Small workshops want a robot arm that works on the bench beside people: feeding a machine, driving screws, testing parts. They have no room for a control cabinet, no fence and no robot specialist. They buy from a dealer, who moves the arm between benches for trials and must be able to exchange a faulty joint drive in his own workshop. The product is a six-axis collaborative robot arm that feels contact at its tool.

The maker builds precision drives and has a small assembly crew. Assembly and run-in may take 12 hours an arm, and no single tool may cost more than about €15,000. The arm should sell for about €9,500, which leaves €4,000 to make it.

| Need | Target or limit |
|---|---|
| Volume | 1,000 a year |
| Payload | 5 kg with gripper, centred at the tool face |
| Reach | 600 mm from the base's centre, tool pointing down, 100 mm above the table |
| Speed | 150°/s or more on every axis |
| Tool rotation | 300° each way |
| Repeatability | 0.1 mm |
| Contact force | measured up to 200 N |
| Mass with control | 9 kg at most |
| Base on the table | within 140 mm square, sockets included, plugs not |
| Table | four M6 on a 96 mm circle, 41° to each side of the front-to-back line |
| Grippers | six M4 on a 49 mm circle; six-pole M8 plug |
| Supply | 24 V DC, 100 W on average, 25 A peak |
| Protection | IP54 |
| Power failure at rest | tool sinks 25 mm at most |
| Emergency stop | outside button with two contacts; one fault must not defeat it |

## Design

## What 5 kg asks of each joint

I take links of 260 and 240 mm and a wrist of 110 mm. With the tool down and 100 mm above the table, the arm reaches 697 mm. At the required 600 mm the elbow is still bent by 73°, well away from the straight arm, where control is poor.

The tool face lies 97 mm to the side of the last wrist link, so at worst it is √(110² + 97²) = 147 mm from the wrist 1 axis. The payload then asks 5 × 9.81 × 0.647 = 32 N m of the shoulder, 19 of the elbow and 7.2 of wrist 1. The links' own weight adds an estimated 17, 7 and 1.

For lasting motor torque I assume 16 kPa of shear at the air gap and 78% gear efficiency: π/2 × D² × L × 16 kPa × ratio × 0.78.

| Joint | Must hold, N m | Motor gives for long | Gear rated / peak |
|---|---|---|---|
| Base | 0 | 58 | 60 / 105 |
| Shoulder | 49 | 58 | 60 / 105 |
| Elbow | 26 | 31 | 30 / 56 |
| Wrist 1 | 8.2 | 9.6 | 10 / 25 |
| Wrist 2 | about 5 | 9.6 | 10 / 25 |
| Tool | 0, load centred | 9.6 | 10 / 25 |

The small gears have ratio 100. With 80, as at the elbow, wrist 1's motor would give only 7.6 N m for long, 0.6 short in its worst pose.

The base only accelerates. About 4 kg m² at 60 N m reaches 180°/s in 0.2 s. Its output bearing carries the most tilt, about 60 N m, or 2 × 60 / 0.052 = 2.3 kN across the roller circle. The bearing's rating must be confirmed when ordering.

## Keeping the shoulder low

The column that holds the base drive rises to 195.5 mm. That leaves three places for the shoulder drive.

| Shoulder drive | Result |
|---|---|
| On top of the column | axis at 236 mm or higher; a tall, heavy column |
| Beside the column | upper arm some 40 mm further off centre |
| In front, 86 mm forward (chosen) | axis at 162.5 mm; needs a strong neck |

The neck is a solid web 17 mm thick. Beside its cable way about 57 mm of height remains, so the base's 60 N m gives 60,000 / (57 × 17.2² / 6) = 21 MPa. The corners may see an estimated 85 MPa, so the web flares into the column on a 20 mm radius. Even as T6, sand-cast A356 endures only about 60 MPa for long. The stress left in the flare must be worked out before release, and the web thickened if it is higher.

## One drive in three sizes

A dealer can exchange a joint only if motor, gear, brake and electronics come out together. Geared motors with belts would be cheaper to buy, but they need tensioning and leave no straight way for cables. I choose a self-contained hollow module with a frameless motor and strain wave gear. Large (70 × 91 mm) serves base and shoulder, medium (60 × 88) the elbow, small (50 × 73) the wrist. Ratios of 100, and 80 at the elbow, turn 3,000 rpm into 180 and 225°/s. Large and medium share their brake wheel, drive board, end plate and motor bearings, which saves set-ups and stock.

**Brake.** A spring pushes a pin between four spokes on the motor shaft; a solenoid pulls it out. A friction brake would stop at any angle, but needs more length. The pin catches within a quarter of a motor turn: 0.9° at shoulder and wrist, 1.1° at the elbow. At full stretch that is 10 + 8 + 2 = 20 mm at the tool. A tolerance ring lets the wheel slip at 0.80 N m, or 80 N m at the shoulder. That lies between the 49 N m held and the gear's 105 N m peak, so a stop in motion spares the gear. The wrist's ring is of 0.30 mm strip and slips at 21 N m of the joint; 0.32 mm would hold up to 25, the small gear's whole peak.

**Angle.** Twelve bought absolute encoders would weigh on €4,000. Instead, Hall sensors on the drive board read two magnet rings, one on the motor shaft and one on the output tube. The output ring only has to tell motor turns apart, 3.6° or 4.5° of joint.

## Links that do not twist

The drives sit beside the links, so the links are loaded in torsion. An open channel 78 mm wide and 30 deep with 4 mm walls has about 2,800 mm⁴ of torsion constant. A cast deck that closes it to a box raises that to about 265,000. Toward the cover the ends beyond the deck stay open, for assembly.

Pressure die casting would give thinner walls, but a die for a link this long costs well over €15,000. Milling from solid wastes most of the block. Sand casting needs only patterns and suits 1,000 a year. It asks for 4 mm walls, and 1.5 mm of stock in the bores that are milled.

| Pieces | Material | Process |
|---|---|---|
| Pedestal, shoulder, two arms, two wrist housings | aluminium A356 | sand cast, milled, painted |
| Covers and caps | ABS | injection moulded |
| Cap insert | PC | injection moulded |
| Module flanges, housings, shells, carriers; collar, tool flange | aluminium 6061-T6 | turned, drilled or milled |
| Brake bridges, button bosses | aluminium 6061-T6 | milled from flat bar |
| Motor shafts, brake wheels | steel C45 | turned, milled; shafts ground |
| Output tubes | stainless steel 304 | sawn, ground |
| Sensor body | aluminium 7075-T6 | turned, milled |
| Panel, bottom plate, end plates | aluminium 5052-H32 | laser-cut |
| Joint bands | NBR | compression moulded |
| Harness grips, sliding rings, plate gaskets | EPDM, acetal, foam | laser-cut |

Bearings, gear sets, stators, magnet rings, solenoids, connectors and screws are bought.

## Feeling 200 N

The sensor sits between wrist and tool flange, so it reads the tool's force without the arm's friction. Four beams, 3.5 × 5 mm and 7.3 mm long, join its hub to its rim. A straight push of 200 N puts 50 N on each beam, at most 50 × 7.3 / 14.6 = 25 MPa. From the side at the tool face it also tilts the hub with 200 × 26.5 = 5,300 N mm; two beams alone would take that with 5,300 / 37 × 7.3 / 14.6 = 72 MPa. The other two bend sideways, with at most 100 × 7.3 / 10.2 = 72 MPa. Even added up, that is under a third of the 500 MPa at which 7075-T6 yields. The flange touches only the hub. A 0.5 mm gap to the rim, closed by soft foam, keeps the load from bypassing the beams.

## Wires through turning joints

Six wires of 1.75 mm, two of them twisted pairs, pack to 7.2 × 3.3 mm and pass the large tube's 9.1 mm bore. At the first five joints they twist in the tube, at most 178° each way. The tool turns a full 360° each way, so its three wires form a flat spiral in the collar, 2π × 10.25 × 4.5 = 290 mm long. Unwound to 3.25 turns its outer edge reaches 17 mm radius, inside a bore of 18.

## A controller inside the foot

Two 66 mm boards stand on the bottom plate, with a braking resistor under them. The supply must not be driven backwards, so the resistor burns what the motors return: 31² / 2.2 = 437 W. Each stop contact has its own latch and its own line to all drives, and 0.3 s after opening it cuts them without the processor.

Rubber bands cover the gaps of the first five joints; the tool joint relies on its drive's lip seal. Foam or O-rings seal covers, caps and plates.

## Building and exchanging

1. Build each module aside, measuring its brake's slip torque before the wheel is shut in. Run it in and record its encoder tables, cold and warm.
2. Screw the modules into their links and thread the harness as they are joined: pedestal, shoulder and upper arm first, then forearm, wrist and sensor as a second unit, whose wrist is plugged in and closed.
3. Join the two units and fit the controller. Latch the plugs of elbow, shoulder and base, then screw on their end plates.
4. Set the zeros at the marks, then close the covers.

For an exchange, the covers come off, the harness contacts are drawn from their plug, the next link is unscrewed, and the module leaves whole. At the base the controller comes out first, at the wrist any drive further out. Dowels locate the new one.

## Check against the brief

| Target | Verdict |
|---|---|
| 5 kg | to be tested in heat runs, since the 16 kPa is an assumption; by it wrist 1's motor has the least to spare, 9.6 N m for the 8.2 it must hold |
| Reach 600 mm | met, 697 mm |
| 150°/s | met, 180°/s at the slowest axes |
| Tool 300° each way | met, 360° |
| 0.1 mm | to be tested; 18 bit is 0.02 mm, but an estimated drift of up to 0.01° would be 0.13 mm; the drive boards correct it by temperature, from encoder tables recorded cold and warm, which lengthens the run-in |
| 200 N | sensor to be tested; missed at full stretch, where the elbow gear's peak allows a downward load of only (56 − 7) / 0.387 = 127 N. Is 200 N needed there too? It would take larger drives at shoulder, elbow and wrist 1, with only an estimated 0.8 kg left for them |
| 9 kg | met by estimate: the pieces add up to 8.2 kg; the 7.9 specified must be corrected once the parts are weighed |
| Base 140 mm | met, 107 × 120 mm with antenna |
| Table, gripper | met: four 6.6 mm holes on 96 mm, at 41°; six M4 on 49 mm, six-pole M8 socket |
| 24 V, 100 W, 25 A | voltage met; controller limits the peak; average to be tested |
| IP54 | to be tested |
| Sinks 25 mm at most | missed: 20 mm plus the pin's fall time, and up to 10 × 49 / (80 − 49) = 16 mm while the shoulder's ring slips and 8 × 26 / (43 − 26) = 12 mm while the elbow's does, at 43 N m. That is 48 mm even before wrist 1 slips, so the brake wheels need more than twice as many spokes, and narrower ones; their number must be worked out for the weakest ring allowed, and the pin's drop between them tested, also at full speed, since narrower gaps leave it less time |
| Two-contact stop | two separate channels; fault tests to be done |
| Joint exchange by dealer | met, whole modules |
| 1,000 a year, €4,000, 12 hours, €15,000 a tool | not costed; sand patterns, shared module parts, flat laser-cut pieces and board-read encoders serve them; parts, hours and the long covers' moulds must be priced before release |
| No fence | not shown: the sensor feels only the tool's contacts; the force of a blow by the links must be worked out and measured against ISO/TS 15066 |

Weak spots that stay open:
- A load centred 50 mm beyond the tool face takes all of wrist 1's rated 10 N m, more than the 9.6 its motor gives for long, so the manual must rule it out.
- The brake's slip torque rests on an assumed friction of 0.15. With less, the arm could fall, so each drive's slip torque is measured before encoder ring and drive board shut the brake wheel in, and the tolerance ring exchanged if that torque lies too near the load held or the gear's peak.
- The shoulder's plug clears its cover by only 0.5 mm. The tolerances between them must be added up before the mould is cut.
- The spiral's bending life is unproven, as is that of the wires twisted in the other joints. Both need an endurance test, and the controller stops the arm when the sensor falls silent.

The model that follows has neither the finer brake wheels nor larger drives. I hold back its release until the brakes are right, the neck's stress and the force of a blow are checked, and the sensor stop is tested, because people work beside the arm.

design.py (build123d, millimetres) builds the pieces and their assembly, and ends with product, the parts list, where each made piece names the folder of its shop programs. Its other words: bodies: what moves as one, the first standing still; joins: how the copies of a body hold; joints: a tree, each at 0 in the pose drawn; couples: gears, screws, belts and cables; cables: drawn only; order: each copy with the way it comes from, and how far; show: about six seconds of the product at work; stands: false if it is held, hung or bolted down; mounted: what a wall, door or bench holds; yearly: how many are made in a year; spec: the ratings, loads, sizes and flows of such a product; drives: what moves each axis; tools: tool points with their payload. Part 1 of 4:

FILE: design.py
"""Six-axis collaborative arm: 5 kg payload, force sensor at the wrist, controller in the pedestal."""

import math
from collections import defaultdict, namedtuple
from dataclasses import dataclass
from functools import cache

from build123d import *


def sin(angle):
    return math.sin(math.radians(angle))


def cos(angle):
    return math.cos(math.radians(angle))


def tan(angle):
    return math.tan(math.radians(angle))


def polar(radius, angle):
    return radius * cos(angle), radius * sin(angle)


def frame(origin, x, z):
    return Location(Plane(origin, x_dir=x, z_dir=z))


ON_BASE = (Align.CENTER, Align.CENTER, Align.MIN)

# ---------------------------------------------------------------- Axes
SHOULDER_HEIGHT, SHOULDER_OFFSET = 162.5, 86
UPPER_LENGTH, FORE_LENGTH, WRIST_OFFSET, WRIST_LENGTH, TOOL_LENGTH = 260, 240, 59, 110, 97
BASE_TURN, LEAN, DROP = 22, 20, 33
ELBOW_Y, ELBOW_Z = UPPER_LENGTH * sin(LEAN) - SHOULDER_OFFSET, SHOULDER_HEIGHT + UPPER_LENGTH * cos(LEAN)
WRIST_Y, WRIST_Z = ELBOW_Y - FORE_LENGTH * cos(DROP), ELBOW_Z - FORE_LENGTH * sin(DROP)
UPPER_SEAM_X, FORE_SEAM_X = 84, -44  # where the long covers meet their links

# ---------------------------------------------------------------- Screws (ISO 261, ISO 273, ISO 4762, ISO 10642)
PITCH = {2: 0.4, 2.5: 0.45, 3: 0.5, 4: 0.7, 5: 0.8, 6: 1}
CLEARANCE = {2: 2.4, 2.5: 2.9, 3: 3.4, 4: 4.5, 5: 5.5, 6: 6.6}
HEAD = {2: 3.8, 2.5: 4.5, 3: 5.5, 4: 7, 5: 8.5}
COUNTERSINK = 2.24  # times the thread's diameter
LEAD_IN = 0.4  # chamfer on bores, pilots and shaft ends
SHEET, SHIM, PANEL_SHEET, BOARD = 2.28, 0.46, 3.04, 1.6


# ---------------------------------------------------------------- Connectors
@dataclass(frozen=True)
class Connector:
    """A small keyed socket for signal leads. Its plug is pressed in from above, and the leads leave the plug's head along +x."""
    name: str
    length: float
    width: float
    height: float  # of the socket
    head: float  # of the plug, above it
    poles: str

    @property
    def lead_z(self):
        return self.height + self.head / 2


@dataclass(frozen=True)
class Series:
    """Latching power connectors, to their catalogue's sizes."""
    name: str
    pitch: float
    rows: int
    amps: float  # a contact
    depth: float  # of the socket
    height: float
    flanks: tuple  # how much wider than their outer contacts socket and plug are
    entry: float  # how far the plug goes in
    grip: float  # how far it then stands out


@dataclass(frozen=True)
class Coupling:
    """A socket and its plug. x runs from the socket's mouth along the leads; z = 0 is the side that lies on the board."""
    name: str
    series: Series
    columns: int

    @property
    def widths(self):
        return [(self.columns - 1) * self.series.pitch + flank for flank in self.series.flanks]


MICRO_FIT = Series("Micro-Fit+", pitch=3, rows=2, amps=13, depth=9.9, height=7.4, flanks=(6.65, 3.85), entry=7, grip=7.7)
PICO_LOCK = Series("Pico-Lock", pitch=2, rows=1, amps=6.5, depth=7.6, height=2, flanks=(5.95, 5.95), entry=4.5, grip=1.4)
INLET_PLUG, RESISTOR_PLUG, TOOL_PLUG = Coupling("Inlet", MICRO_FIT, 3), Coupling("Resistor", MICRO_FIT, 2), Coupling("Sensor", PICO_LOCK, 4)
LATCH, CATCH, SIDE_BARB, PIN_TAIL = (3.4, 10.3), (3.2, 0.6), 0.35, 2.3  # a top latch's width and height; its catch from the mouth, and how deep; a side latch's; behind a socket
PEG_D, PEGS = 3, [(-4.6, y) for y in (-2.35, 2.35)]  # under the eight-pole socket that lies flat
POLE_PITCH = 1
LEAD_PLUGS = {poles: Connector(f"{word} pole", 3.6, poles * POLE_PITCH + 1.6, 0.8, 1.4, f"{word.lower()} poles of 2 A") for poles, word in ((2, "Two"), (3, "Three"), (6, "Six"))}


def flat_on(x, y, heading):
    return Pos(x, y) * Rot(0, 0, heading)


def upright(x, y, z):
    """A socket that stands on the board whose underside lies at z, with its latch toward +y."""
    return frame((x, y - MICRO_FIT.height / 2, z + BOARD + MICRO_FIT.depth), (0, 0, 1), (0, 1, 0))


# ---------------------------------------------------------------- Joint modules
@dataclass(frozen=True)
class Kit:
    """What modules share behind the motor: tube, bearings, brake, encoders and drive board."""
    name: str
    tube_d: float  # as ground
    tube_end_d: float  # behind its shoulder for the output encoder
    tube_stock: tuple  # diameter and wall
    tube_seal: tuple  # diameter and width
    bush_d: float
    shaft_bore: float
    journal_d: float
    stub_d: float  # the shaft's ends
    shaft_end_d: float  # behind its shoulder for the motor encoder
    bearing: str
    bearing_d: float
    wheel_hub_d: float
    wheel_d: float
    pin_r: float  # the brake pin, from the axis
    brake_angles: tuple  # where the pin stands, and the way from it to its plug
    lead_r: float  # the motor's leads
    pillar_r: float
    pillar_angles: tuple
    board_d: float
    plate_d: float
    inner_ring_d: float  # the output encoder
    outer_ring_d: float  # the motor encoder
    plug: Coupling
    sockets: tuple  # x, y and heading of the mouths of the outward and the inward socket
    grips: tuple  # x, y and heading of the harness's grips
    notch: tuple  # in a grip: width and height
    wire_d: float
    lead_d: float
    sleeve_d: float  # round a motor lead

    @property
    def tube_bore(self):
        return self.tube_stock[0] - 2 * self.tube_stock[1]

    @property
    def boss_d(self):
        """Round a motor bearing, inside the stator's end turns."""
        return self.bearing_d + 3

    @property
    def wheel_bore(self):
        return self.stub_d + 2 * SLIP_GAP


@dataclass(frozen=True)
class Module:
    """A hollow-shaft joint module. z runs from the output face to the rear."""
    name: str
    kit: Kit
    d: float
    length: float
    ratio: int
    lip: float  # the link's lip lies between here and the fixed face
    face: float
    race: float  # front of the output bearing's inner ring
    gear: float  # front of the gear housing
    spline: float  # front of the circular spline
    shell: float  # front of the motor shell
    flange_d: float
    hub_d: float
    out_pcd: float
    out_screw: float
    out_count: int
    out_length: float
    plate: float  # the next link's thickness under the output screws
    dowel_d: float
    flex_d: float
    flex_pcd: float
    flex_screw: float
    flex_count: int
    flex_length: float
    boss: float  # the flexspline's boss
    pilot_d: float  # of the stacked rings, and the stator's outside
    ring_pcd: float
    ring_screw: float
    ring_count: int
    lengths: tuple  # of the screws that tie it, that mount it and that keep its flange; of the output's dowel and of the mounting dowels
    yoke_d: float
    rotor_d: float
    overhang: tuple  # how far iron and magnets reach past the front and the rear of the rotor's seat
    teeth: int
    poles: int
    end_turns: float
    rated: float
    peak: float
    speed: float
    watts: int
    slip_ring: tuple  # the tolerance ring's waves and strip
    grams: tuple  # outer ring, inner ring, seal, circular spline, flexspline, wave generator, stator, magnets

    @property
    def slip(self):
        """The torque in N m at which the brake wheel slips on the motor shaft."""
        (waves, strip), d = self.slip_ring, self.kit.stub_d
        stiffness = 4.8 * SLIP_MODULUS * (SLIP_Z[1] - SLIP_Z[0]) * (strip * waves / math.pi / d) ** 3
        return waves * stiffness * SLIP_SQUEEZE * SLIP_FRICTION * d / 2000

    @property
    def back(self):
        """The rear face of the carrier."""
        return self.length - REAR_STACK

    @property
    def carrier(self):
        return self.back - CARRIER

    @property
    def web(self):
        """The front of the motor shell."""
        return self.shell - GEAR_SPIGOT

    @property
    def cam(self):
        """The two faces of the wave generator."""
        return self.spline + GEAR_RECESS, self.web - 0.5

    @property
    def bearings(self):
        """The front faces of the motor's two bearings."""
        return self.web + WEB - BEARING_WIDTH, self.back - WAVE_SPRING - 1 - BEARING_WIDTH

    @property
    def rotor_seat(self):
        """Its two ends, on the motor shaft."""
        return self.web + WEB + 1, self.bearings[1] - 0.5

    @property
    def stack(self):
        """The two ends of the stator's iron, and of the magnets."""
        return self.rotor_seat[0] - self.overhang[0], self.rotor_seat[1] + self.overhang[1]

    @property
    def nested(self):
        """The bearings' bosses stand inside the ends of the rotor."""
        return any(self.overhang)

    @property
    def winding(self):
        """The floor of the room for the front end turns."""
        return self.stack[0] - self.end_turns - 0.5

    @property
    def ring_thread(self):
        return math.ceil(self.lip + self.lengths[1] - self.shell + 1)

    @property
    def recess_d(self):
        """The pilot in the output face."""
        return self.out_pcd - 2.5 * self.out_screw - 0.5

    @property
    def ring_holes(self):
        """All go through the stacked rings into the motor shell."""
        return circle_of(self.ring_pcd, self.ring_count, 180 / self.ring_count)

    @property
    def tie_holes(self):
        """Every third screw ties the module together; the others mount it too."""
        return self.ring_holes[::3]

    @property
    def mounting_holes(self):
        return [hole for hole in self.ring_holes if hole not in self.tie_holes]

    @property
    def mounting_dowels(self):
        """Two that are not opposite, so that the module fits its link one way only."""
        return [polar(self.ring_pcd / 2, k * 360 / self.ring_count) for k in (0, (self.ring_count - 1) // 2)]

    @property
    def mounting_slot(self):
        """On the second dowel, with x toward the first."""
        first, second = (Vector(dowel) for dowel in self.mounting_dowels)
        return frame(second, first - second, (0, 0, 1))

    @property
    def out_holes(self):
        return circle_of(self.out_pcd, self.out_count, 180 / self.out_count)

    @property
    def keeper_holes(self):
        return circle_of(self.out_pcd, 2)

    @property
    def dowel(self):
        return polar(self.out_pcd / 2, 360 / self.out_count)

    @property
    def flex_holes(self):
        return circle_of(self.flex_pcd, self.flex_count)

    @property
    def carrier_holes(self):
        return circle_of(self.ring_pcd, 3)


def circle_of(pcd, count, start=0):
    return [polar(pcd / 2, start + k * 360 / count) for k in range(count)]


MAIN = Kit("Main", tube_d=11, tube_end_d=10.5, tube_stock=(11.112, 1), tube_seal=(17, 4), bush_d=12.8, shaft_bore=12, journal_d=17, stub_d=16, shaft_end_d=15,
           bearing="6803", bearing_d=26, wheel_hub_d=21, wheel_d=40.4, pin_r=20, brake_angles=(55, 340), lead_r=22.2, pillar_r=26, pillar_angles=(90, 225, 330),
           board_d=59, plate_d=59, inner_ring_d=19, outer_ring_d=27, plug=Coupling("Main", MICRO_FIT, 4), sockets=((20.2, 0, 0), (-18.5, -0.7, 90)),
           grips=((0, 9.1, 90),), notch=(7.4, 3.4), wire_d=1.75, lead_d=1.3, sleeve_d=2.2)
WRIST = Kit("Wrist", tube_d=7.85, tube_end_d=7.35, tube_stock=(7.938, 0.9), tube_seal=(12.7, 3.2), bush_d=9.7, shaft_bore=8.7, journal_d=12, stub_d=11.5, shaft_end_d=10.7,
            bearing="6801", bearing_d=21, wheel_hub_d=16, wheel_d=33.4, pin_r=16.5, brake_angles=(90, 290), lead_r=18.4, pillar_r=19, pillar_angles=(50, 130, 230, 310),
            board_d=46, plate_d=44, inner_ring_d=15, outer_ring_d=20, plug=Coupling("Wrist", PICO_LOCK, 8), sockets=((14.1, 0, 0), (-12.3, 0, 0)),
            grips=((19, 0, 0), (-7.3, 0, 0)), notch=(13.4, 1.5), wire_d=1.3, lead_d=0.8, sleeve_d=1.6)
LARGE = Module("Large", MAIN, d=70, length=91, ratio=100, lip=4, face=8, race=10.5, gear=20, spline=37, shell=49,
               flange_d=52, hub_d=16, out_pcd=42, out_screw=4, out_count=8, out_length=25, plate=7, dowel_d=3,
               flex_d=51, flex_pcd=24, flex_screw=5, flex_count=8, flex_length=10, boss=3, pilot_d=58, ring_pcd=64, ring_screw=3, ring_count=12,
               lengths=(50, 55, 16, 18, 8), yoke_d=32, rotor_d=42.5, overhang=(3, 0.5), teeth=24, poles=22, end_turns=2,
               rated=60, peak=105, speed=180, watts=260, slip_ring=(8, 0.4), grams=(140, 115, 2, 120, 36, 85, 155, 72))
MEDIUM = Module("Medium", MAIN, d=60, length=88, ratio=80, lip=4, face=8, race=10.5, gear=20, spline=35.5, shell=46.5,
                flange_d=42, hub_d=14.5, out_pcd=33, out_screw=4, out_count=6, out_length=25, plate=7, dowel_d=3,
                flex_d=42, flex_pcd=21, flex_screw=4, flex_count=8, flex_length=10, boss=3, pilot_d=48, ring_pcd=54, ring_screw=3, ring_count=12,
                lengths=(45, 50, 16, 18, 8), yoke_d=26.5, rotor_d=35, overhang=(3, 0.5), teeth=24, poles=22, end_turns=2,
                rated=30, peak=56, speed=225, watts=160, slip_ring=(8, 0.35), grams=(115, 70, 1.5, 87, 26, 48, 100, 44))
SMALL = Module("Small", WRIST, d=50, length=73, ratio=100, lip=3, face=6, race=8.5, gear=15, spline=26, shell=36.5,
               flange_d=35, hub_d=11, out_pcd=27, out_screw=3, out_count=6, out_length=20, plate=6, dowel_d=2.5,
               flex_d=35, flex_pcd=16, flex_screw=3, flex_count=8, flex_length=6, boss=2, pilot_d=40, ring_pcd=45, ring_screw=2.5, ring_count=9,
               lengths=(35, 40, 12, 16, 6), yoke_d=20.5, rotor_d=25.5, overhang=(0, 0), teeth=12, poles=14, end_turns=2,
               rated=10, peak=25, speed=180, watts=55, slip_ring=(6, 0.3), grams=(57, 36, 1, 58, 16, 32, 50, 10))
MODULES, KITS = (LARGE, MEDIUM, SMALL), (MAIN, WRIST)

SPIGOT, SPIGOT_PLAY, BODY_PLAY = 1.5, 0.04, 0.2  # pilots between stacked rings; how far turned rings stay under the module's size
GEAR_SPIGOT, GEAR_RECESS, GEAR_PLAY, GEAR_LEAD_IN = 2, 2.2, 0.01, 0.25  # the four pilots between flexspline and circular spline leave 0.02 off centre at most
WEB, BEARING_WIDTH, WAVE_SPRING, WAVE_SQUEEZE, WAVE_STRIP = 6.5, 5, 1, 0.4, 0.2
CARRIER, CARRIER_SPIGOT, CARRIER_SCREW, CARRIER_THREAD, REAR_STACK = 3, 1.5, 2.5, 8, 16
SHAFT_FLAT, PRESS, GLUE, DOWEL_OUT = 0.6, 0.02, 0.08, 3
DOWEL_TRAVEL = 0.4  # along a slot
STATOR_RELIEF = (0.25, 2.5)  # at the foot of a nested stator's seat: how much wider it is, and its length
WHEEL_HUB, WHEEL_Z, WHEEL_LIP, WHEEL_PLAY = (-2, 2), 0.5, 1, 0.2  # from here on, z counts from the carrier's back
SHAFT_STEP, SHAFT_END, ENCODER_Z, TUBE_STEP, OUTPUT_HUB_Z, TUBE_END, BUSH_Z = WHEEL_LIP + WHEEL_PLAY, 3.4, 5.4, 4, 5.9, 8.3, (6.3, 9.2)
SLIP_Z, SLIP_GAP, SLIP_SQUEEZE, SLIP_FRICTION, SLIP_MODULUS = (WHEEL_HUB[0], 0.5), 0.75, 0.14, 0.15, 193000  # the tolerance ring between shaft and brake wheel
PILLAR, PLATE_PILLAR, PILLAR_SCREW, PILLAR_STUD = 7, 5, 2, 4
PLATE_Z = PILLAR + BOARD + PLATE_PILLAR
LEAD_ANGLES, LEAD_PLAY, SLEEVE_Z = (250, 270, 290), 0.2, (-5, PILLAR - 0.1)
SOLENOID_D, SOLENOID_LENGTH, SOLENOID_THREAD, PLUNGER_D, PIN_D, PIN_TIP, PIN_STROKE = 10, 10, (5, 0.5), 5, 3, 3, 2.5
BRIDGE_Z, BRIDGE_ARM, BRIDGE_FOOT, BRIDGE_SCREW, BRIDGE_SCREWS = (3.5, 6), 7.2, 5.4, 2, [(4.4, y) for y in (-5.7, 5.7)]  # x counts outward from the brake pin
BRIDGE_DOWEL, BRIDGE_DOWEL_D, BRIDGE_DOWEL_LENGTH, BRIDGE_RELIEF = (5.1, 0), 2, 5, 6  # the dowel is set with retaining compound; the radius of the foot's hollow beside the pin
GRIP, GRIP_LEG, GRIP_SQUEEZE = 3, 2, 0.6  # a harness grip's thickness, its legs, and how far the end plate presses it down
SPOKES, SPOKE, SPOKE_ROOT = 4, 5, 3.2
GUARD, GUARD_WALL, BUSH_PLAY, BUSH_PRESS, BUSH_BEAD = 2, 1.4, 0.06, 0.04, {MAIN: 0.6, WRIST: 0.36}
CAP_SCREW, CAP_SCREWS, CAP_FLOOR, CAP_WASHER, VENT_D = 2, circle_of(24, 2), 2, (5, 2.2, 0.3), 3
SEAT_LENGTH, SEAT_PLAY, JOINT_GAP, SLIDING_RING, STRETCH = 10, 0.1, 0.3, 0.8, 1  # a band is moulded so much smaller than its seat
BEND, THIN_WIRE, FINE_WIRE = 3.05, 0.8, 0.5  # a wire's least radius in diameters
BRAKE_PLUG = SOLENOID_D / 2 + 3  # from the solenoid's axis
HARNESS_EYE, CLAMP, CLAMP_EAR, CLAMP_R = (7.2, 3.2), (4, 9, 5.1), 2.5, 12.8  # what holds the main harness in the links
CLAMP_SCREW, CLAMP_SCREWS, CLAMP_THREAD = 2, [(0, y) for y in (-6.6, 6.6)], 4.5
TICK = (0.8, 0.4, 2.5)  # zero marks: width, depth, length


@dataclass(frozen=True)
class Joint:
    """A module between the link that houses it and the link on its output face."""
    name: str
    module: Module
    barrel_d: float
    band: float  # width
    band_wall: float
    sink: float  # from the output face to the band
    seat: Location  # the module in its housing
    face: Location  # the output face on the other link

    @property
    def seat_d(self):
        return self.barrel_d - 2 * self.band_wall

    @property
    def bore(self):
        """Of the barrel, milled behind the seat."""
        if self.module is SMALL:
            return max(SMALL.d + SEAT_PLAY, min(SMALL.d + 1, self.barrel_d - 2 * LEAST_WALL))
        return self.module.d + BORE_PLAY

    @property
    def nose_d(self):
        return self.module.d + 5

    @property
    def cup_d(self):
        return self.nose_d + 1 if self.sink > self.module.lip else self.module.d + 1

    @property
    def rim(self):
        return self.sink - JOINT_GAP

    @property
    def spot_d(self):
        """The machined face under the output screws."""
        return self.module.out_pcd + HEAD[self.module.out_screw] + 1.5

    @property
    def way_d(self):
        """The cables' way through the other link."""
        return self.module.recess_d - 7


# ---------------------------------------------------------------- Links
BIG_D, ELBOW_D, FORE_END_D, WRIST_D, TOOL_D = 82, 73, 57, 60, 56
CAST_WALL, LEAST_WALL, STOCK, BORE_PLAY = 4, 3, 1.5, 2  # the big barrels are milled this much wider than their modules
BASE_FACE_Z, SHOULDER_FACE_X, ELBOW_FACE_X, WRIST_FACE_X, TWIST_FACE_Y, TOOL_FACE_Z = 89.5, 4, 55, 24, 46, -42  # the output faces
WIRE_ANGLE, NECK_ANGLE = 15, -81  # the cables' way from the shoulder's ear into its column
J1 = Joint("base", LARGE, BIG_D, 15, 2, 4, Pos(0, 0, BASE_FACE_Z) * Rot(0, 0, NECK_ANGLE), Pos(0, 0, BASE_FACE_Z))
J2 = Joint("shoulder", LARGE, BIG_D, 15, 2, 12, frame((0, 0, UPPER_SEAM_X - SHOULDER_FACE_X), (1, 0, 0), (0, 0, -1)),
           frame((SHOULDER_FACE_X, -SHOULDER_OFFSET, SHOULDER_HEIGHT), (0, cos(WIRE_ANGLE), sin(WIRE_ANGLE)), (1, 0, 0)))
J3 = Joint("elbow", MEDIUM, ELBOW_D, 15, 2, 16, frame((FORE_LENGTH, 0, ELBOW_FACE_X - FORE_SEAM_X), (-1, 0, 0), (0, 0, -1)),
           frame((UPPER_LENGTH, 0, UPPER_SEAM_X - ELBOW_FACE_X), (-1, 0, 0), (0, 0, 1)))
J4 = Joint("wrist 1", SMALL, FORE_END_D, 12, 1.3, 3, frame((0, 0, WRIST_FACE_X - FORE_SEAM_X), (1, 0, 0), (0, 0, -1)),
           frame((WRIST_FACE_X - WRIST_OFFSET, 0, 0), (0, 1, 0), (-1, 0, 0)))
J5 = Joint("wrist 2", SMALL, WRIST_D, 12, 1.5, 3, frame((0, TWIST_FACE_Y - WRIST_LENGTH, 0), (-1, 0, 0), (0, 1, 0)),
           frame((0, TWIST_FACE_Y, 0), (0, 0, 1), (0, 1, 0)))
J6 = Joint("tool", SMALL, TOOL_D, 0, 0, 3, frame((0, 0, TOOL_FACE_Z), (0, 1, 0), (0, 0, 1)), Location())


@dataclass(frozen=True)
class Arm:
    """A long link: x runs to the elbow, z from the cover's seam into the barrels."""
    length: float
    first_d: float
    heights: tuple  # of the first barrel and the elbow barrel
    depth: float  # of the beam
    edge: float  # radius of the beam's edges
    blends: tuple  # into the two barrels
    inner_edge: float
    inner_blends: tuple
    crown: tuple  # the cover's height at the first barrel and at the elbow
    deck: tuple  # from and to: it closes the beam to a box
    snaps: tuple
    key: float  # the cover's stop along the link
    clips: tuple

    @property
    def taper(self):
        return math.degrees(math.asin((self.first_d - ELBOW_D) / 2 / self.length))

    def seam(self, x):
        return SEAM_RADIUS - math.sqrt(SEAM_RADIUS ** 2 - max(x - self.length + SEAM_START, 0) ** 2)

    @property
    def snap_places(self):
        """On the cover's outline and the seam, with y pointing inward."""
        return [Pos(x, -side * (self.first_d / 2 - x * tan(self.taper)), self.seam(x)) * Rot(0, 0, side * self.taper + 90 * (1 - side)) for x in self.snaps for side in (1, -1)]


UPPER = Arm(UPPER_LENGTH, BIG_D, (J2.seat.position.Z - J2.module.lip, J3.face.position.Z + J3.rim), depth=30, edge=10, blends=(18, 8),
            inner_edge=9, inner_blends=(14, 12), crown=(19, 12), deck=(42, 205), snaps=(6, 130, 256), key=100, clips=(75, 175))
FORE = Arm(FORE_LENGTH, FORE_END_D, (J4.seat.position.Z - J4.module.lip, J3.seat.position.Z - J3.module.lip), depth=32, edge=18, blends=(15, 32),
           inner_edge=15, inner_blends=(18, 34), crown=(11, 12), deck=(32, 172), snaps=(16, 125, 236), key=80, clips=(55, 105))
WAIST = 0.3  # the beams' sides lie this far inside the barrels
SEAM_START, SEAM_RADIUS = 52, 165  # the seam curves in toward the elbow from this far before its axis
DECK_Z, DECK, DECK_CORNER, CLIP_EYE, FUSE, FUSE_AT = 1.5, 4, 20, 3, (24, 7, 6), (150, 0)
COVER_WALL, COVER_LAND, COVER_LEAN, COVER_EDGE = 2.5, 1.5, 13, 6
GASKET_GAP, GASKET, PLATE_GAP, PLATE_GASKET = 0.8, 1.2, 1, 1.5  # closed-cell EPDM foam under the covers and under the pedestal's two plates, squeezed and free
TAB_WIDTH, TAB, TAB_LENGTH, BARB, BARB_Z = 9, 1.5, 14, 0.6, 11  # snaps with square catches, which a blade in the seam frees
NOTCH_D, GROOVE_D, GROOVE_WIDTH = 10, 8, 3.5  # the links' catches for them
KEY, KEY_Y, KEY_SLOT = (20, 1.2), -13, (20.2, 2.5)  # a cover's key at its tip, and its slot in the deck

FOOT_D, FOOT_RIM, FLARE_TOP, COLUMN_DRAFT = 107, 8, 40, 0.9
BOLT_PCD, BOLT_ANGLE, BOLT, POCKET, POCKET_FLOOR = 96, 41, 6, 11.6, 7.5  # four M6 bolts into the table
BOLTS = [polar(BOLT_PCD / 2, a + b) for a in (90, 270) for b in (-BOLT_ANGLE, BOLT_ANGLE)]
FLOOR_D, FLOOR_TOP, FLOOR_OPENING, FLOOR_SCREW, FLOOR_SCREWS = 86, 2.5, 70, 3, circle_of(78, 4, 50)  # the bottom plate
FLOOR_RECESS = FLOOR_TOP + PLATE_GAP
PANEL_Y, PANEL_WIDTH, PANEL_Z, WINDOW, PANEL_SCREW, PANEL_THREAD = 47, 45, (6, 84), (36, 62), 2.5, 7.5  # the connector panel at the back
PANEL_MIDDLE = sum(PANEL_Z) / 2
PANEL_SCREWS = [(x, y) for x in (-17, 17) for y in (-35, 35)]
BASE_BOARD_D, BASE_BOARD_FLAT, POST_SCREW, POSTS = 66, 22, 3, [(x, y) for x in (-23, 23) for y in (-16, 16)]
POST_LENGTHS, POST_STUD, FLOOR_STUD, NUT = (10, 20), 5, 6, (5.5, 2.4)
CONTROLLER_Z = FLOOR_TOP + POST_LENGTHS[0]
POWER_Z = CONTROLLER_Z + BOARD + POST_LENGTHS[1]
ARM_SOCKET, INLET_SOCKET, RESISTOR_SOCKET = upright(0, -17, POWER_Z), upright(-10.5, 13, POWER_Z), upright(-17.5, 1, POWER_Z)
HEADER_AT, HEADER_PINS, HEADER_PITCH, HEADER_SOCKET = (0, -27), (9, 2), 2, 6  # between the two boards
RESISTOR, RESISTOR_FOOT, RESISTOR_STUDS = (38, 24, 6), (56, 1), circle_of(48, 2)  # the chopper's, on the bottom plate
RADIO_AT, RADIO_PLUG = (8, -1), (4, 4, 2.4)  # the radio module on the controller board; its own coaxial socket


@dataclass(frozen=True)
class Fitting:
    """What is screwed into the panel, and its lead."""
    what: str
    at: tuple
    thread: tuple
    head_d: float
    depth: float
    colours: tuple
    plug: Connector = None
    socket: tuple = None  # x and y, and the z of its board

    @property
    def socket_at(self):
        """The leads leave the plug away from the panel."""
        return Pos(*self.socket) * Pos(0, 0, BOARD) * Rot(0, 0, -90)


SIX_COLOURS = ("red", "white", "yellow", "green", "blue", "black")
FITTINGS = {  # the network has two pairs and the lamp one colour
    "Network socket": Fitting("sealed RJ45 panel socket M20 with magnetics", (6, -20), (20, 1), 24, 24, SIX_COLOURS, LEAD_PLUGS[6], (-6, 19, CONTROLLER_Z)),
    "USB socket": Fitting("sealed USB-C panel socket M12", (-11.5, -8), (12, 1), 15, 18, SIX_COLOURS, LEAD_PLUGS[6], (11.5, 19, CONTROLLER_Z)),
    "Signal socket": Fitting("six-pole push-pull panel socket, size 1, for the stop button's two contacts and the bus", (-10, 10), (12, 1), 15, 18, SIX_COLOURS, LEAD_PLUGS[6], (8.5, 19.2, POWER_Z)),
    "Power button": Fitting("sealed push button 12 mm, 24 V", (10, 1), (12, 1), 15, 18, ("white", "black"), LEAD_PLUGS[2], (1, 19.2, POWER_Z)),
    "Power inlet": Fitting("keyed two-pole push-pull panel inlet, size 2, 24 V 30 A", (9, 20), (15, 1), 18, 18, ("red", "black")),
    "Antenna": Fitting("2.4 GHz rod antenna on a bulkhead socket", (-4, 26), (6, 0.75), 9, 8, ("grey",)),
    "Status lamp": Fitting("sealed panel LED 4 mm", (-15.5, 24), (4, 0.7), 7, 8, ("red", "black"), LEAD_PLUGS[2], (15.5, 19.2, POWER_Z))}

COLUMN_TOP, EAR_X, NECK_X, NECK_Z, NECK_BLEND = 195.5, -3, 14.5, (124, 191.5), 20  # the shoulder behind its barrel
EAR_PAD_D, EAR_PAD = 72, 5  # the ear is so much thicker under its cap
CAP_HEIGHT, CAP_EDGE, CAP_WALL, CAP_SPIGOT, CAP_GROOVE, CAP_BEAD, CAP_MOUTH, PRY_NOTCH = 8, 6, 2.4, 3.2, 2, 0.1, (0.9, 0.8), (6, 0.7)
O_RING, CAP_GROOVE_D, CAP_SPIGOT_D = (74.5, 1.5), 74.8, 76.4  # bore and cord
WIRE_SLOT, LINER, NECK_WAY = (23, 35.8, 10), (1, 3), (14, -3.9, 6.5)  # from, to, width; wall, depth; width, floor, roof
GROMMET_R, NECK_GROMMET = (38.3, 47.5), 2  # at the two ends of the neck's way
SHIELD, SHIELD_R, SHIELD_RECESS = (13, 20, 3), 29.5, 0.5  # length, width and corners of the plate over the cables in the cup's floor
CLAMPS = {joint: joint.face * Rot(0, 0, angle) * Pos(CLAMP_R, 0, -LARGE.plate) * Rot(180, 0, 0) for joint, angle in ((J1, 180), (J2, 0))}  # beside the cables' way

SLANT, SLANT_Y, DRUM_X, LID, LIP_Y = 40, -7.6, -26, 2, 19.5  # wrist 1: the cap's seam, the back of the drum, the cap's rim and its lip there
CAP_GAP, CAP_GASKET = 1, 1.5  # foam under the wrist caps, squeezed and free
WINDOW_Y, WINDOW_Z, WINDOW_KNEE, WRIST_TOP = -7.5, -25.5, 25.3, 33.8  # wrist 2: the cap's seam
STUB_ROOT_D, STUB_FLARE, STUB_BLEND = 54, 35, 4.5
LEDGE_Z, VISOR_Z, HAT_D, HAT_TOP, CROWN_D, CROWN_TOP = (19, 36.5), 21.5, 52, 38.5, 35, 41
INSERT_WIDTH, INSERT_Z, INSERT_R, INSERT_WALL = 17, (-16, 19), 27.8, 1

# The tool end: z runs up from the last module's output face, x through the tool socket.
COLLAR, COLLAR_SPIGOT_D, COLLAR_PLAY, COLLAR_SPIGOT, COLLAR_BORE = 8, 47, 0.08, 8.5, 36  # the radial screws' tips stay inside its wall
COLLAR_DOWEL, COLLAR_DOWEL_D, COLLAR_DOWEL_LENGTH = (25.3, 0), 2, 5  # set in the collar with retaining compound
SENSOR_TOP, SENSOR_END, TOOL_END = -COLLAR, -35, -TOOL_LENGTH - TOOL_FACE_Z
SENSOR_BAND_Z, SENSOR_BAND, SENSOR_BAND_WALL, RADIAL_SCREW, RADIAL_COUNT = -16.5, 6, 1.2, 2.5, 6
SENSOR_LEDGE, SENSOR_BORE, BEAM_Z, BEAM_WIDTH, SENSOR_HUB_D, SENSOR_GAP, SENSOR_FOAM = -22, 38, (-31, -26), 3.5, 22, 0.5, 0.75
LEAF_R, LEAF, LEAF_SLOT, LEAF_POCKET, ISLAND_R, WINDOW_CORNER = 18.5, 0.8, (18, 1.6), (20.6, 4.8), 18.8, 1.3  # at the beams' outer ends
HUB_SCREW, HUB_SCREWS, HUB_DOWEL, HUB_DOWEL_D = 4, circle_of(13, 4, 45), (8, 0), 2.5
TOOL_BOARD_D, TOOL_BOARD_HOLE, TOOL_BOARD_SCREWS = 46.6, 14, [polar(21, angle) for angle in (0, 100, 260)]
TOOL_BOARD_SOCKET, TIE_X, TIE, TIE_HEAD, TIE_SLOT = Pos(-12.9, 0, SENSOR_LEDGE + BOARD), -9.2, (1.8, 0.8), (3.6, 3), (2.6, 1.2, 4.4)  # the harness's end
COIL_R, COIL_Z, COIL_TURNS = (6.5, 14), -12, 4.5  # its flat spiral in the collar: first and last radius, and the ribbon's middle
COIL_ENTRY, COIL_EXIT_Z = [(-0.5, -1.5, -5), (5, -2, -9), (6, COIL_R[0], COIL_Z)], -15.5  # its way in from the tube, and out under its own turns
GAUGE_ANGLES, GAUGE_R, GAUGE, RISER_R = (45, 135, 225, 315), 14.8, (4, 4.5, 0.2), 16  # a foil's length, depth and thickness
GAUGES = [Rot(0, 0, angle) * Pos(GAUGE_R, 0, BEAM_Z[1]) for angle in GAUGE_ANGLES]
TOOL_PLUGS = {0: (6, 13), 90: (3, 13), -90: (3, 13)} | dict.fromkeys(GAUGE_ANGLES, (6, 14.5))  # angle, poles and radius: the tool socket, the buttons and the gauges
FLANGE_TOP, FLANGE_COLUMN_D, FLANGE_ROOM_D, FLANGE_FLOOR, HUB_SEAT = SENSOR_END - SENSOR_GAP, 27, 42, 4, -47
TOOL_SCREW, TOOL_SCREWS, TOOL_PILOT_D, TOOL_PILOT, TOOL_DOWEL, TOOL_DOWEL_D = 4, circle_of(49, 6, 30), 24, 3, (-24.5, 0), 4
PORT_Z, PORT_THREAD, PORT_FLAT, BUTTON_ANGLE, BOSS, BOSS_CORNER, BOSS_LENGTH, SOCKET_SPOT_D = -44, (8, 0.75), 26.5, 73, (16, 15), 2.5, 5, 11

PEDESTAL_AT = Rot(0, 0, BASE_TURN)
SHOULDER_AT = Location()
UPPER_AT = frame((UPPER_SEAM_X, -SHOULDER_OFFSET, SHOULDER_HEIGHT), (0, sin(LEAN), cos(LEAN)), (-1, 0, 0))
FORE_AT = frame((FORE_SEAM_X, WRIST_Y, WRIST_Z), (0, cos(DROP), sin(DROP)), (1, 0, 0))
WRIST_1_AT = Pos(WRIST_OFFSET, WRIST_Y, WRIST_Z)
WRIST_2_AT = Pos(WRIST_OFFSET, WRIST_Y - WRIST_LENGTH, WRIST_Z)
TOOL_AT = WRIST_2_AT * frame((0, 0, TOOL_FACE_Z), (0, -1, 0), (0, 0, 1))
PANEL = frame((0, PANEL_Y, PANEL_MIDDLE), (-1, 0, 0), (0, 1, 0))
EAR_CAP = frame((EAR_X, -SHOULDER_OFFSET, SHOULDER_HEIGHT), (0, 1, 0), (-1, 0, 0))
COLUMN_CAP = Pos(0, 0, COLUMN_TOP)


def radial(angle, radius, z):
    """On the tool end, with its z pointing outward and its y up."""
    return frame((*polar(radius, angle), z), (-sin(angle), cos(angle), 0), (cos(angle), sin(angle), 0))


RADIAL_SINK, RADIAL_DRAW = 0.15, 0.05  # their heads lie under the band; the collar's threads lie higher, so that the cones draw the sensor up to its face
RADIAL_R = TOOL_D / 2 - SENSOR_BAND_WALL - RADIAL_SINK
RADIAL_SCREWS = [radial(k * 360 / RADIAL_COUNT + 30, RADIAL_R, SENSOR_BAND_Z + SENSOR_BAND / 2) for k in range(RADIAL_COUNT)]
RADIAL_THREADS = [Pos(0, 0, RADIAL_DRAW) * place for place in RADIAL_SCREWS]
TOOL_SOCKET = radial(0, PORT_FLAT, PORT_Z)
BUTTONS = [radial(side * BUTTON_ANGLE, PORT_FLAT, PORT_Z) for side in (1, -1)]


def tool_plug(angle):
    """On the tool board, with its leads toward the hole in the middle."""
    return Rot(0, 0, angle) * Pos(TOOL_PLUGS[angle][1], 0, SENSOR_LEDGE + BOARD) * Rot(0, 0, 180)


# ---------------------------------------------------------------- Features
def broken(corners):
    """A turned outline (diameter, z), with the corners that carry a third figure chamfered by it."""
    out = []
    for k, (d, z, *edge) in enumerate(corners):
        for other in (corners[k - 1], corners[(k + 1) % len(corners)]) if edge else ():
            run = math.hypot((other[0] - d) / 2, other[1] - z)
            out.append((d + (other[0] - d) * edge[0] / run, z + (other[1] - z) * edge[0] / run))
        out += [] if edge else [(d, z)]
    return out


@cache
def revolved(*corners):
    with BuildPart() as ring:
        with BuildSketch(Plane.XZ):
            Polygon(*[(d / 2, z) for d, z in broken(corners)], align=None)
        revolve(axis=Axis.Z)
    return ring.part


def turned(corners, at=Location(), mode=Mode.ADD):
    add(revolved(*corners).moved(at), mode=mode)


def ring_of(outside, bore, z0, z1, edge=0):
    """The outline of a plain ring or disc."""
    edges = (edge,) if edge else ()
    return [(bore, z0, *(edges if bore else ())), (outside, z0, *edges), (outside, z1, *edges), (bore, z1, *(edges if bore else ()))]


def holes(points, corners, at=Location(), mode=Mode.SUBTRACT):
    add([revolved(*corners).moved(at * Pos(*point)) for point in points], mode=mode)


def plain(d, z0, z1):
    return ring_of(d, 0, z0, z1)


def tap_drill_depth(d, depth):
    return depth + 2 * PITCH[d]


def blind_thread(d, z, depth):
    """From z, upward if depth is positive: the thread, then the tap drill's run-out."""
    end = z + math.copysign(tap_drill_depth(d, abs(depth)), depth)
    return [(0, z), (d, z), (d, z + depth), (d - PITCH[d], z + depth), (d - PITCH[d], end), (0, end)]


def countersunk(d, z, depth, sink=0):
    """A clearance hole from z, with a 90 degree seat there that sinks the head so far."""
    mouth = COUNTERSINK * d + 2 * sink
    cone = math.copysign((mouth - CLEARANCE[d]) / 2, depth)
    return [(0, z), (mouth, z), (CLEARANCE[d], z + cone), (CLEARANCE[d], z + depth), (0, z + depth)]


def tick(at, d, z, way, angle):
    """A zero mark on a barrel, from its end at z."""
    with Locations(at * Rot(0, 0, angle) * Pos(d / 2, 0, z + way * (TICK[2] - 1) / 2)):
        Box(2 * TICK[1], TICK[0], TICK[2] + 1, mode=Mode.SUBTRACT)


def dowel_slot(m, inset=0):
    """Its flanks clock a dowel, which is free along x."""
    with BuildSketch() as slot:
        SlotCenterToCenter(DOWEL_TRAVEL, m.dowel_d + PRESS - 2 * inset)
    return slot.sketch


def module_seat(joint):
    """What is machined in the link that houses a module: nose, band seat, lip, seat, screw holes, and a hole and a slot for the dowels."""
    m, far = joint.module, joint.barrel_d + 6
    if joint.band:
        nose = [(joint.nose_d, m.lip), (joint.nose_d, joint.sink), (joint.seat_d, joint.sink)] if joint.sink > m.lip else [(joint.seat_d, m.lip)]
        turned([*nose, (joint.seat_d, joint.sink + joint.band), (far, joint.sink + joint.band), (far, m.lip)], joint.seat, Mode.SUBTRACT)
    turned([(0, m.lip), (m.flange_d + 2, m.lip), (m.flange_d + 2, m.face), (m.d + SEAT_PLAY, m.face), (m.d + SEAT_PLAY, m.face + SEAT_LENGTH),
            (joint.bore, m.face + SEAT_LENGTH + 1), (0, m.face + SEAT_LENGTH + 1)], joint.seat, Mode.SUBTRACT)
    holes(m.mounting_holes, plain(CLEARANCE[m.ring_screw], m.lip, m.face), joint.seat)
    holes(m.tie_holes, plain(tie_clearance(m), m.lip, m.face), joint.seat)
    holes(m.mounting_dowels[:1], plain(m.dowel_d + PRESS, m.lip, m.face), joint.seat)
    extrude(joint.seat * m.mounting_slot * Pos(0, 0, m.lip) * dowel_slot(m), amount=m.face - m.lip, mode=Mode.SUBTRACT)


def module_bore(joint):
    """The barrel is cored with stock, and milled in line with the seat."""
    m = joint.module
    turned(plain(joint.bore, m.face + SEAT_LENGTH + (m is not SMALL), m.length + 20), joint.seat, Mode.SUBTRACT)


def tie_clearance(m):
    """The heads of the module's own screws stand in the lip."""
    return HEAD[m.ring_screw] + 0.5


def cup_outline(joint):
    """The recess for the other link's nose, round the spigot that enters the output face."""
    m = joint.module
    spigot = m.recess_d - SPIGOT_PLAY
    return [(spigot, 0), (joint.cup_d, 0), (joint.cup_d, joint.rim + 2), (0, joint.rim + 2), (0, SPIGOT), (spigot - 2 * LEAD_IN, SPIGOT), (spigot, SPIGOT - LEAD_IN)]


def output_holes(joint):
    m = joint.module
    holes(m.out_holes, plain(CLEARANCE[m.out_screw], -m.plate - 1, 0), joint.face)
    bore = m.dowel_d + PRESS
    holes([m.dowel], [(0, -m.plate - 1), (bore, -m.plate - 1), (bore, -LEAD_IN), (bore + 2 * LEAD_IN, 0), (0, 0)], joint.face)


def output_face(joint, spot_depth=2):
    """What is machined in the link on a module's output: cup, spigot, cable way, screw and dowel holes, spot face."""
    m = joint.module
    turned(cup_outline(joint), joint.face, Mode.SUBTRACT)
    turned([(0, SPIGOT), (joint.way_d, SPIGOT), (joint.way_d, -m.plate), (joint.spot_d, -m.plate), (joint.spot_d, -m.plate - spot_depth), (0, -m.plate - spot_depth)], joint.face, Mode.SUBTRACT)
    output_holes(joint)


def clamp_holes(joint):
    holes(CLAMP_SCREWS, blind_thread(CLAMP_SCREW, 0, -CLAMP_THREAD), CLAMPS[joint])


# ---------------------------------------------------------------- Pedestal
PEDESTAL_TOP, COLUMN_D = BASE_FACE_Z + J1.rim, BIG_D - 0.8

@cache
def pedestal_skin(stock=0):
    """With stock, the panel's face stands proud and has draft."""
    lean = (PEDESTAL_TOP - FLARE_TOP) * tan(COLUMN_DRAFT)
    with BuildPart() as skin:
        with BuildSketch(Plane.XY.offset(FOOT_RIM)):  # the boss for the panel
            with Locations((0, PANEL_Y - 10.5)):
                RectangleRounded(PANEL_WIDTH + 3, 27, 6)
        extrude(amount=PANEL_Z[1] + 1 - FOOT_RIM, taper=1)
        turned(plain(FOOT_D - 0.4, 0, PEDESTAL_TOP), mode=Mode.INTERSECT)
        turned([(0, 0), (FOOT_D, 0), (FOOT_D - 0.3, FOOT_RIM), (COLUMN_D + 2 * lean, FLARE_TOP), (COLUMN_D, PEDESTAL_TOP), (0, PEDESTAL_TOP)])
        with Locations(Pos(0, PANEL_Y + stock, PANEL_MIDDLE) * Rot(bool(stock), 0, 0)):
            Box(FOOT_D, 20, 2 * PEDESTAL_TOP, align=(Align.CENTER, Align.MIN, Align.CENTER), mode=Mode.SUBTRACT)
        with BuildSketch(Plane.XY.offset(POCKET_FLOOR)):
            for x, y in BOLTS:
                SlotCenterPoint((x * 1.1, y * 1.1), (x, y), POCKET)
        extrude(amount=FLARE_TOP - POCKET_FLOOR, taper=-1, mode=Mode.SUBTRACT)
        tick(Location(), COLUMN_D, PEDESTAL_TOP, -1, 90)
    return skin.part


@cache
def pedestal_room():
    """The room for the controller."""
    bore, wall = BIG_D - 2 * CAST_WALL - 1, 2 * CAST_WALL + 3
    with BuildPart() as room:
        turned([(0, FOOT_RIM + 2), (FOOT_D - wall - 4, FOOT_RIM + 2), (FOOT_D - wall - 4, FOOT_RIM + 5), (bore, FLARE_TOP - 2), (0, FLARE_TOP - 2)])
        holes(BOLTS, plain(POCKET + 2 * CAST_WALL + 1, 0, FLARE_TOP))
        holes(FLOOR_SCREWS, plain(3 * FLOOR_SCREW, 0, FOOT_RIM + 6))
        with Locations((0, PANEL_Y - 6, 0)):
            Box(FOOT_D, 20, FLARE_TOP, align=(Align.CENTER, Align.MIN, Align.MIN), mode=Mode.SUBTRACT)
        turned([(0, -1), (FLOOR_OPENING, -1), (FLOOR_OPENING, FOOT_RIM + 2), (bore, FOOT_RIM + 4), (bore, BASE_FACE_Z - LARGE.plate - 2, 2), (0, BASE_FACE_Z - LARGE.plate - 2)])
        turned([(0, FLARE_TOP), (bore - 4, FLARE_TOP), (bore - 4, BASE_FACE_Z - LARGE.plate - 2), (bore - 8, BASE_FACE_Z - LARGE.plate + 0.5), (J1.spot_d + 6, BASE_FACE_Z - LARGE.plate + 0.5),
                (J1.spot_d + 2, BASE_FACE_Z - LARGE.plate - STOCK), (0, BASE_FACE_Z - LARGE.plate - STOCK)])
        with BuildSketch(Plane(PANEL).offset(-6)):
            RectangleRounded(WINDOW[0] + 1, WINDOW[1] + 1, 4)
        extrude(amount=-20)
    return room.part


@cache
def make_pedestal():
    with BuildPart() as pedestal:
        add(pedestal_skin())
        add(pedestal_room(), mode=Mode.SUBTRACT)
        output_face(J1)
        clamp_holes(J1)
        holes(BOLTS, plain(CLEARANCE[BOLT], 0, FOOT_RIM))
        turned(plain(FLOOR_D + 0.4, 0, FLOOR_RECESS), mode=Mode.SUBTRACT)
        holes(FLOOR_SCREWS, blind_thread(FLOOR_SCREW, FLOOR_RECESS, 7))
        with BuildSketch(Plane(PANEL)):
            RectangleRounded(*WINDOW, 4)
        extrude(amount=-7, mode=Mode.SUBTRACT)
        holes(PANEL_SCREWS, blind_thread(PANEL_SCREW, 0, -PANEL_THREAD), PANEL)
    return pedestal.part


@cache
def make_bottom_plate():
    with BuildPart() as plate:
        with BuildSketch():
            Circle(FLOOR_D / 2)
        extrude(amount=SHEET)
        holes(FLOOR_SCREWS, countersunk(FLOOR_SCREW, 0, SHEET))
        holes(POSTS + RESISTOR_STUDS, plain(POST_SCREW, 0, SHEET))
    return plate.part


@cache
def make_bottom_gasket():
    with BuildPart() as gasket:
        with BuildSketch():
            Circle(FLOOR_D / 2)
            Circle(FLOOR_OPENING / 2, mode=Mode.SUBTRACT)
            with Locations(*FLOOR_SCREWS):
                Circle(FLOOR_SCREW / 2 + 0.1, mode=Mode.SUBTRACT)
        extrude(amount=PLATE_GASKET)
    return gasket.part


def panel_outline():
    with BuildSketch() as outline:
        RectangleRounded(PANEL_WIDTH - 2, PANEL_Z[1] - PANEL_Z[0], 3)
        with Locations(*PANEL_SCREWS):
            Circle(CLEARANCE[PANEL_SCREW] / 2, mode=Mode.SUBTRACT)
    return outline.sketch


@cache
def make_panel():
    with BuildPart() as panel:
        with BuildSketch():
            add(panel_outline())
            for fitting in FITTINGS.values():
                with Locations(fitting.at):
                    Circle(fitting.thread[0] / 2, mode=Mode.SUBTRACT)
        extrude(amount=PANEL_SHEET)
    return panel.part


@cache
def make_panel_gasket():
    with BuildPart() as gasket:
        with BuildSketch():
            add(panel_outline())
            RectangleRounded(*WINDOW, 4, mode=Mode.SUBTRACT)
        extrude(amount=PLATE_GASKET)
    return gasket.part


@cache
def make_base_board():
    """The outline of the controller board and of the power board."""
    with BuildPart() as board:
        with BuildSketch():
            Circle(BASE_BOARD_D / 2)
            split(bisect_by=Plane.XZ.offset(-BASE_BOARD_FLAT))
            with Locations(*POSTS):
                Circle(POST_SCREW / 2 + 0.1, mode=Mode.SUBTRACT)
        extrude(amount=BOARD)
    return board.part


def make_controller_board():
    return make_base_board()


def make_power_board():
    return make_base_board()


# ---------------------------------------------------------------- Shoulder
EAR = frame((0, -SHOULDER_OFFSET, SHOULDER_HEIGHT), (0, 1, 0), (1, 0, 0))
EAR_RIM, EAR_D = SHOULDER_FACE_X + J2.rim, BIG_D - 0.5


@cache
def neck():
    """The solid web between the ear and the column. It flares into the column, clear of the ear's cap and its cutters."""
    reach = BIG_D / 2 - 1
    with BuildPart() as web:
        with BuildSketch(Plane.YZ) as side:
            Polygon((-SHOULDER_OFFSET, SHOULDER_HEIGHT - reach), (-20, NECK_Z[0]), (-20, NECK_Z[1]), (-SHOULDER_OFFSET, SHOULDER_HEIGHT + reach), align=None)
        extrude(amount=BIG_D / 2 - 10, taper=1.5)
        extrude(side.sketch, amount=10 - BIG_D / 2, taper=1.5)
        with BuildSketch(Plane.XY.offset(COLUMN_TOP)):
            Circle(BIG_D / 2 - WAIST)
            with Locations((EAR_X + WAIST, 0)):
                Rectangle(NECK_X - EAR_X - WAIST, SHOULDER_OFFSET, align=(Align.MIN, Align.MAX))
            fillet(vertices().filter_by_position(Axis.Y, -BIG_D / 2, -BIG_D / 4), NECK_BLEND)
        extrude(amount=SHOULDER_HEIGHT, both=True, mode=Mode.INTERSECT)
        turned([(0, WAIST / 2), (BIG_D + 8, WAIST / 2), (BIG_D + 9, 25), (0, 25)], EAR_CAP * Pos(0, 0, -WAIST), Mode.SUBTRACT)
    return web.part


@cache
def shoulder_skin():
    with BuildPart() as skin:
        add(neck())
        turned(plain(BIG_D, BASE_FACE_Z + LARGE.lip, COLUMN_TOP))
        turned([(0, EAR_X), (BIG_D - 0.1, EAR_X), (BIG_D, 0), (EAR_D, EAR_RIM), (0, EAR_RIM)], EAR)
        tick(EAR, EAR_D, EAR_RIM, -1, 180)
        tick(Pos(0, 0, BASE_FACE_Z), BIG_D, J1.sink + J1.band, 1, 90)
    return skin.part


@cache
def shoulder_room():
    """The column's cored bore, and the cables' way through the neck."""
    width, floor, roof = NECK_WAY
    with BuildPart() as room:
        with BuildSketch(Plane(J2.face).offset(floor)):
            with Locations((SHIELD_R, 0)):
                RectangleRounded(SHOULDER_OFFSET / 2, width, 3, align=(Align.MIN, Align.CENTER))
        extrude(amount=roof - floor)
        turned(plain(J1.bore - 2 * STOCK, BASE_FACE_Z + LARGE.face + SEAT_LENGTH + 1, COLUMN_TOP + CAP_HEIGHT))
    return room.part


def cap_spigot():
    """A round cap is pushed over the O-ring in its groove."""
    bore = J1.bore - STOCK
    return [(bore, 0), (CAP_GROOVE_D, 0), (CAP_GROOVE_D, CAP_GROOVE), (CAP_SPIGOT_D, CAP_GROOVE), (CAP_SPIGOT_D, CAP_SPIGOT, LEAD_IN), (bore, CAP_SPIGOT)]


def wire_slot(inset=0):
    start, end, width = WIRE_SLOT
    with BuildSketch() as slot:
        with Locations(((start + end) / 2, 0)):
            SlotOverall(end - start - 2 * inset, width - 2 * inset)
    return slot.sketch


@cache
def make_shoulder():
    with BuildPart() as shoulder:
        add(shoulder_skin())
        add(shoulder_room(), mode=Mode.SUBTRACT)
        turned(cap_spigot(), COLUMN_CAP)
        turned(cap_spigot(), EAR_CAP)
        turned(plain(EAR_PAD_D, 0, EAR_PAD), EAR_CAP)
        module_seat(J1)
        module_bore(J1)
        output_face(J2, EAR_PAD)
        clamp_holes(J2)
        extrude(J2.face * wire_slot(), amount=-LARGE.plate - EAR_PAD, mode=Mode.SUBTRACT)
        extrude(J2.face * shield_outline(0.1), amount=-SHIELD_RECESS, mode=Mode.SUBTRACT)
    return shoulder.part


def shield_outline(play=0):
    length, width, corner = SHIELD
    with BuildSketch() as outline:
        with Locations((SHIELD_R, 0)):
            RectangleRounded(length + 2 * play, width + 2 * play, corner + play)
    return outline.sketch


@cache
def make_cable_shield():
    """It keeps the cables from the upper arm's screw heads, which pass over them. The output flange holds it down."""
    with BuildPart() as shield:
        extrude(shield_outline(), amount=SHIM)
    return shield.part


@cache
def make_slot_grommet():
    with BuildPart() as grommet:
        extrude(wire_slot(GLUE / 4) - wire_slot(LINER[0]), amount=LINER[1])
    return grommet.part


@cache
def make_neck_grommet():
    """Its x runs along the neck's way."""
    width, floor, roof = NECK_WAY
    with BuildPart() as grommet:
        with BuildSketch(Plane.YZ):
            with Locations((0, (floor + roof) / 2)):
                Rectangle(width - GLUE / 2, roof - floor - GLUE / 2)
                RectangleRounded(width - 2, roof - floor - 1, 1.2, mode=Mode.SUBTRACT)
        extrude(amount=NECK_GROMMET)
    return grommet.part


@cache
def round_cap_body(wall):
    with BuildPart() as body:
        Cone(BIG_D / 2 - wall, BIG_D / 2 - wall - (CAP_HEIGHT - wall) * tan(1), CAP_HEIGHT - wall, align=ON_BASE)
        fillet(body.edges().sort_by(Axis.Z)[-1], CAP_EDGE - wall)
    return body.part


def pry_notch():
    """A blade lifts the cap here."""
    with BuildPart() as notch:
        with Locations((0, BIG_D / 2, 0)):
            Box(PRY_NOTCH[0], 2 * CAP_WALL + 2, PRY_NOTCH[1], align=ON_BASE)
    return notch.part


def cap_mouth():
    """The lead-in for the greased O-ring."""
    bead = BIG_D - 2 * CAP_WALL - 2 * CAP_BEAD
    return [(0, 0), (bead + CAP_MOUTH[0], 0), (bead, CAP_MOUTH[1]), (0, CAP_MOUTH[1])]


@cache
def make_round_cap():
    inside = BIG_D - 2 * CAP_WALL
    with BuildPart() as cap:
        add(round_cap_body(0))
        add(round_cap_body(CAP_WALL), mode=Mode.SUBTRACT)
        turned([(inside + 1, 0), (inside - 2 * CAP_BEAD, 0), (inside - 2 * CAP_BEAD, CAP_MOUTH[1]), (inside, 1), (inside + 1, 1)])  # it catches behind the O-ring
        turned(cap_mouth(), mode=Mode.SUBTRACT)
        add(pry_notch(), mode=Mode.SUBTRACT)
    return cap.part


# ---------------------------------------------------------------- Upper arm and forearm
@cache
def above_seam(arm, first=0, elbow=0):
    """All that lies on the link's side of the seam, or of a face so much further out at each end."""
    with BuildPart() as space:
        with BuildSketch(Plane.XZ):
            with BuildLine():
                straight = Line((-50, -first), (arm.length - SEAM_START, -elbow))
                curve = JernArc(straight @ 1, straight % 1, SEAM_RADIUS + elbow, 38)
                Polyline(curve @ 1, ((curve @ 1).X, 120), (-50, 120), straight @ 0)
            make_face()
        extrude(amount=60, both=True)
    return space.part


@cache
def arm_body(arm, wall=0):
    """The beam, blended into its two barrels. With wall: the room inside."""
    first = J4.bore / 2 - STOCK if wall and arm is FORE else arm.first_d / 2 - wall
    ends = (0, first, 1), (arm.length, ELBOW_D / 2 - wall, -1)
    depth, low = arm.depth - wall, -15
    with BuildPart() as body:
        with BuildSketch(Plane.XY.offset(low)):
            Polygon(*[(x, WAIST - r) for x, r, _ in ends], *[(x, r - WAIST) for x, r, _ in ends[::-1]], align=None)
        extrude(amount=depth - low)
        fillet(body.edges().group_by(Axis.Z)[-1].sort_by(SortBy.LENGTH)[-2:], arm.inner_edge if wall else arm.edge)
        for (x, r, way), height in zip(ends, arm.heights):
            with Locations((x, 0, low)):
                Cylinder(r, height + wall - low, align=ON_BASE, rotation=(0, 0, 90 + 90 * way))
        for (x, r, way), blend in zip(ends, arm.inner_blends if wall else arm.blends):
            fillet([e for e in body.edges() if abs(math.hypot((p := e @ 0.5).X - x, p.Y) - r) < 1e-3 and low + 0.1 < p.Z < depth + 0.1 and way * (p.X - x) > 0], blend)
    return body.part


@cache
def arm_skin(arm):
    with BuildPart() as skin:
        add(arm_body(arm))
        if arm is UPPER:
            tick(J2.seat, BIG_D, J2.sink + J2.band, 1, 90)
            tick(J3.face, ELBOW_D, J3.rim, -1, 90)
        else:
            tick(J3.seat, ELBOW_D, J3.sink + J3.band, 1, -90)
            tick(J4.seat, FORE_END_D, J4.sink + J4.band, 1, 90)
    return skin.part


def deck(arm):
    """Its ends run out into the beam's sides in wide curves, since the beam's twist passes from box to channel there."""
    with BuildPart() as plate:
        with BuildSketch(Plane.XY.offset(DECK_Z)):
            with Locations((sum(arm.deck) / 2, 0)):
                Rectangle(arm.deck[1] - arm.deck[0] + 2 * DECK_CORNER, BIG_D)
            for x, way in zip(arm.deck, (-1, 1)):
                half = arm.first_d / 2 - (x + way * DECK_CORNER) * tan(arm.taper) - CAST_WALL
                with Locations((x + way * BIG_D / 2, 0)):
                    RectangleRounded(BIG_D, 2 * half, DECK_CORNER, mode=Mode.SUBTRACT)
        extrude(amount=DECK)
        fillet(plate.edges().filter_by(Plane.XY), DECK / 2 - 0.5)
    return plate.part


@cache
def arm_room(arm):
    """The cored room, less the deck and what stands in it to be machined."""
    with BuildPart() as room:
        add(arm_body(arm, CAST_WALL))
        add(deck(arm), mode=Mode.SUBTRACT)
        for joint in (J2,) if arm is UPPER else (J3, J4):
            m = joint.module
            seat_end, band_end, outside = m.face + SEAT_LENGTH + 1, joint.sink + joint.band, joint.barrel_d + 1
            if joint is J4:
                turned(plain(outside, -2, seat_end), joint.seat, Mode.SUBTRACT)
            else:
                cored = joint.bore - 2 * STOCK
                turned([(0, -2), (outside, -2), (outside, band_end + 7), (outside - 2 * CAST_WALL + 2, band_end + 7), (cored, band_end), (cored, seat_end), (0, seat_end)],
                       joint.seat, Mode.SUBTRACT)
        if arm is UPPER:
            turned([(0, -MEDIUM.plate - STOCK), (J3.spot_d + 2, -MEDIUM.plate - STOCK), (J3.spot_d + 8, -CAST_WALL - 1), (ELBOW_D + 12, -CAST_WALL - 1), (ELBOW_D + 12, J3.sink + 10), (0, J3.sink + 10)], J3.face, Mode.SUBTRACT)
    return room.part


def key_slot(arm, inset=0):
    with BuildSketch() as slot:
        with Locations((arm.key, KEY_Y)):
            SlotOverall(KEY_SLOT[0] - 2 * inset, KEY_SLOT[1] - 2 * inset)
    return slot.sketch
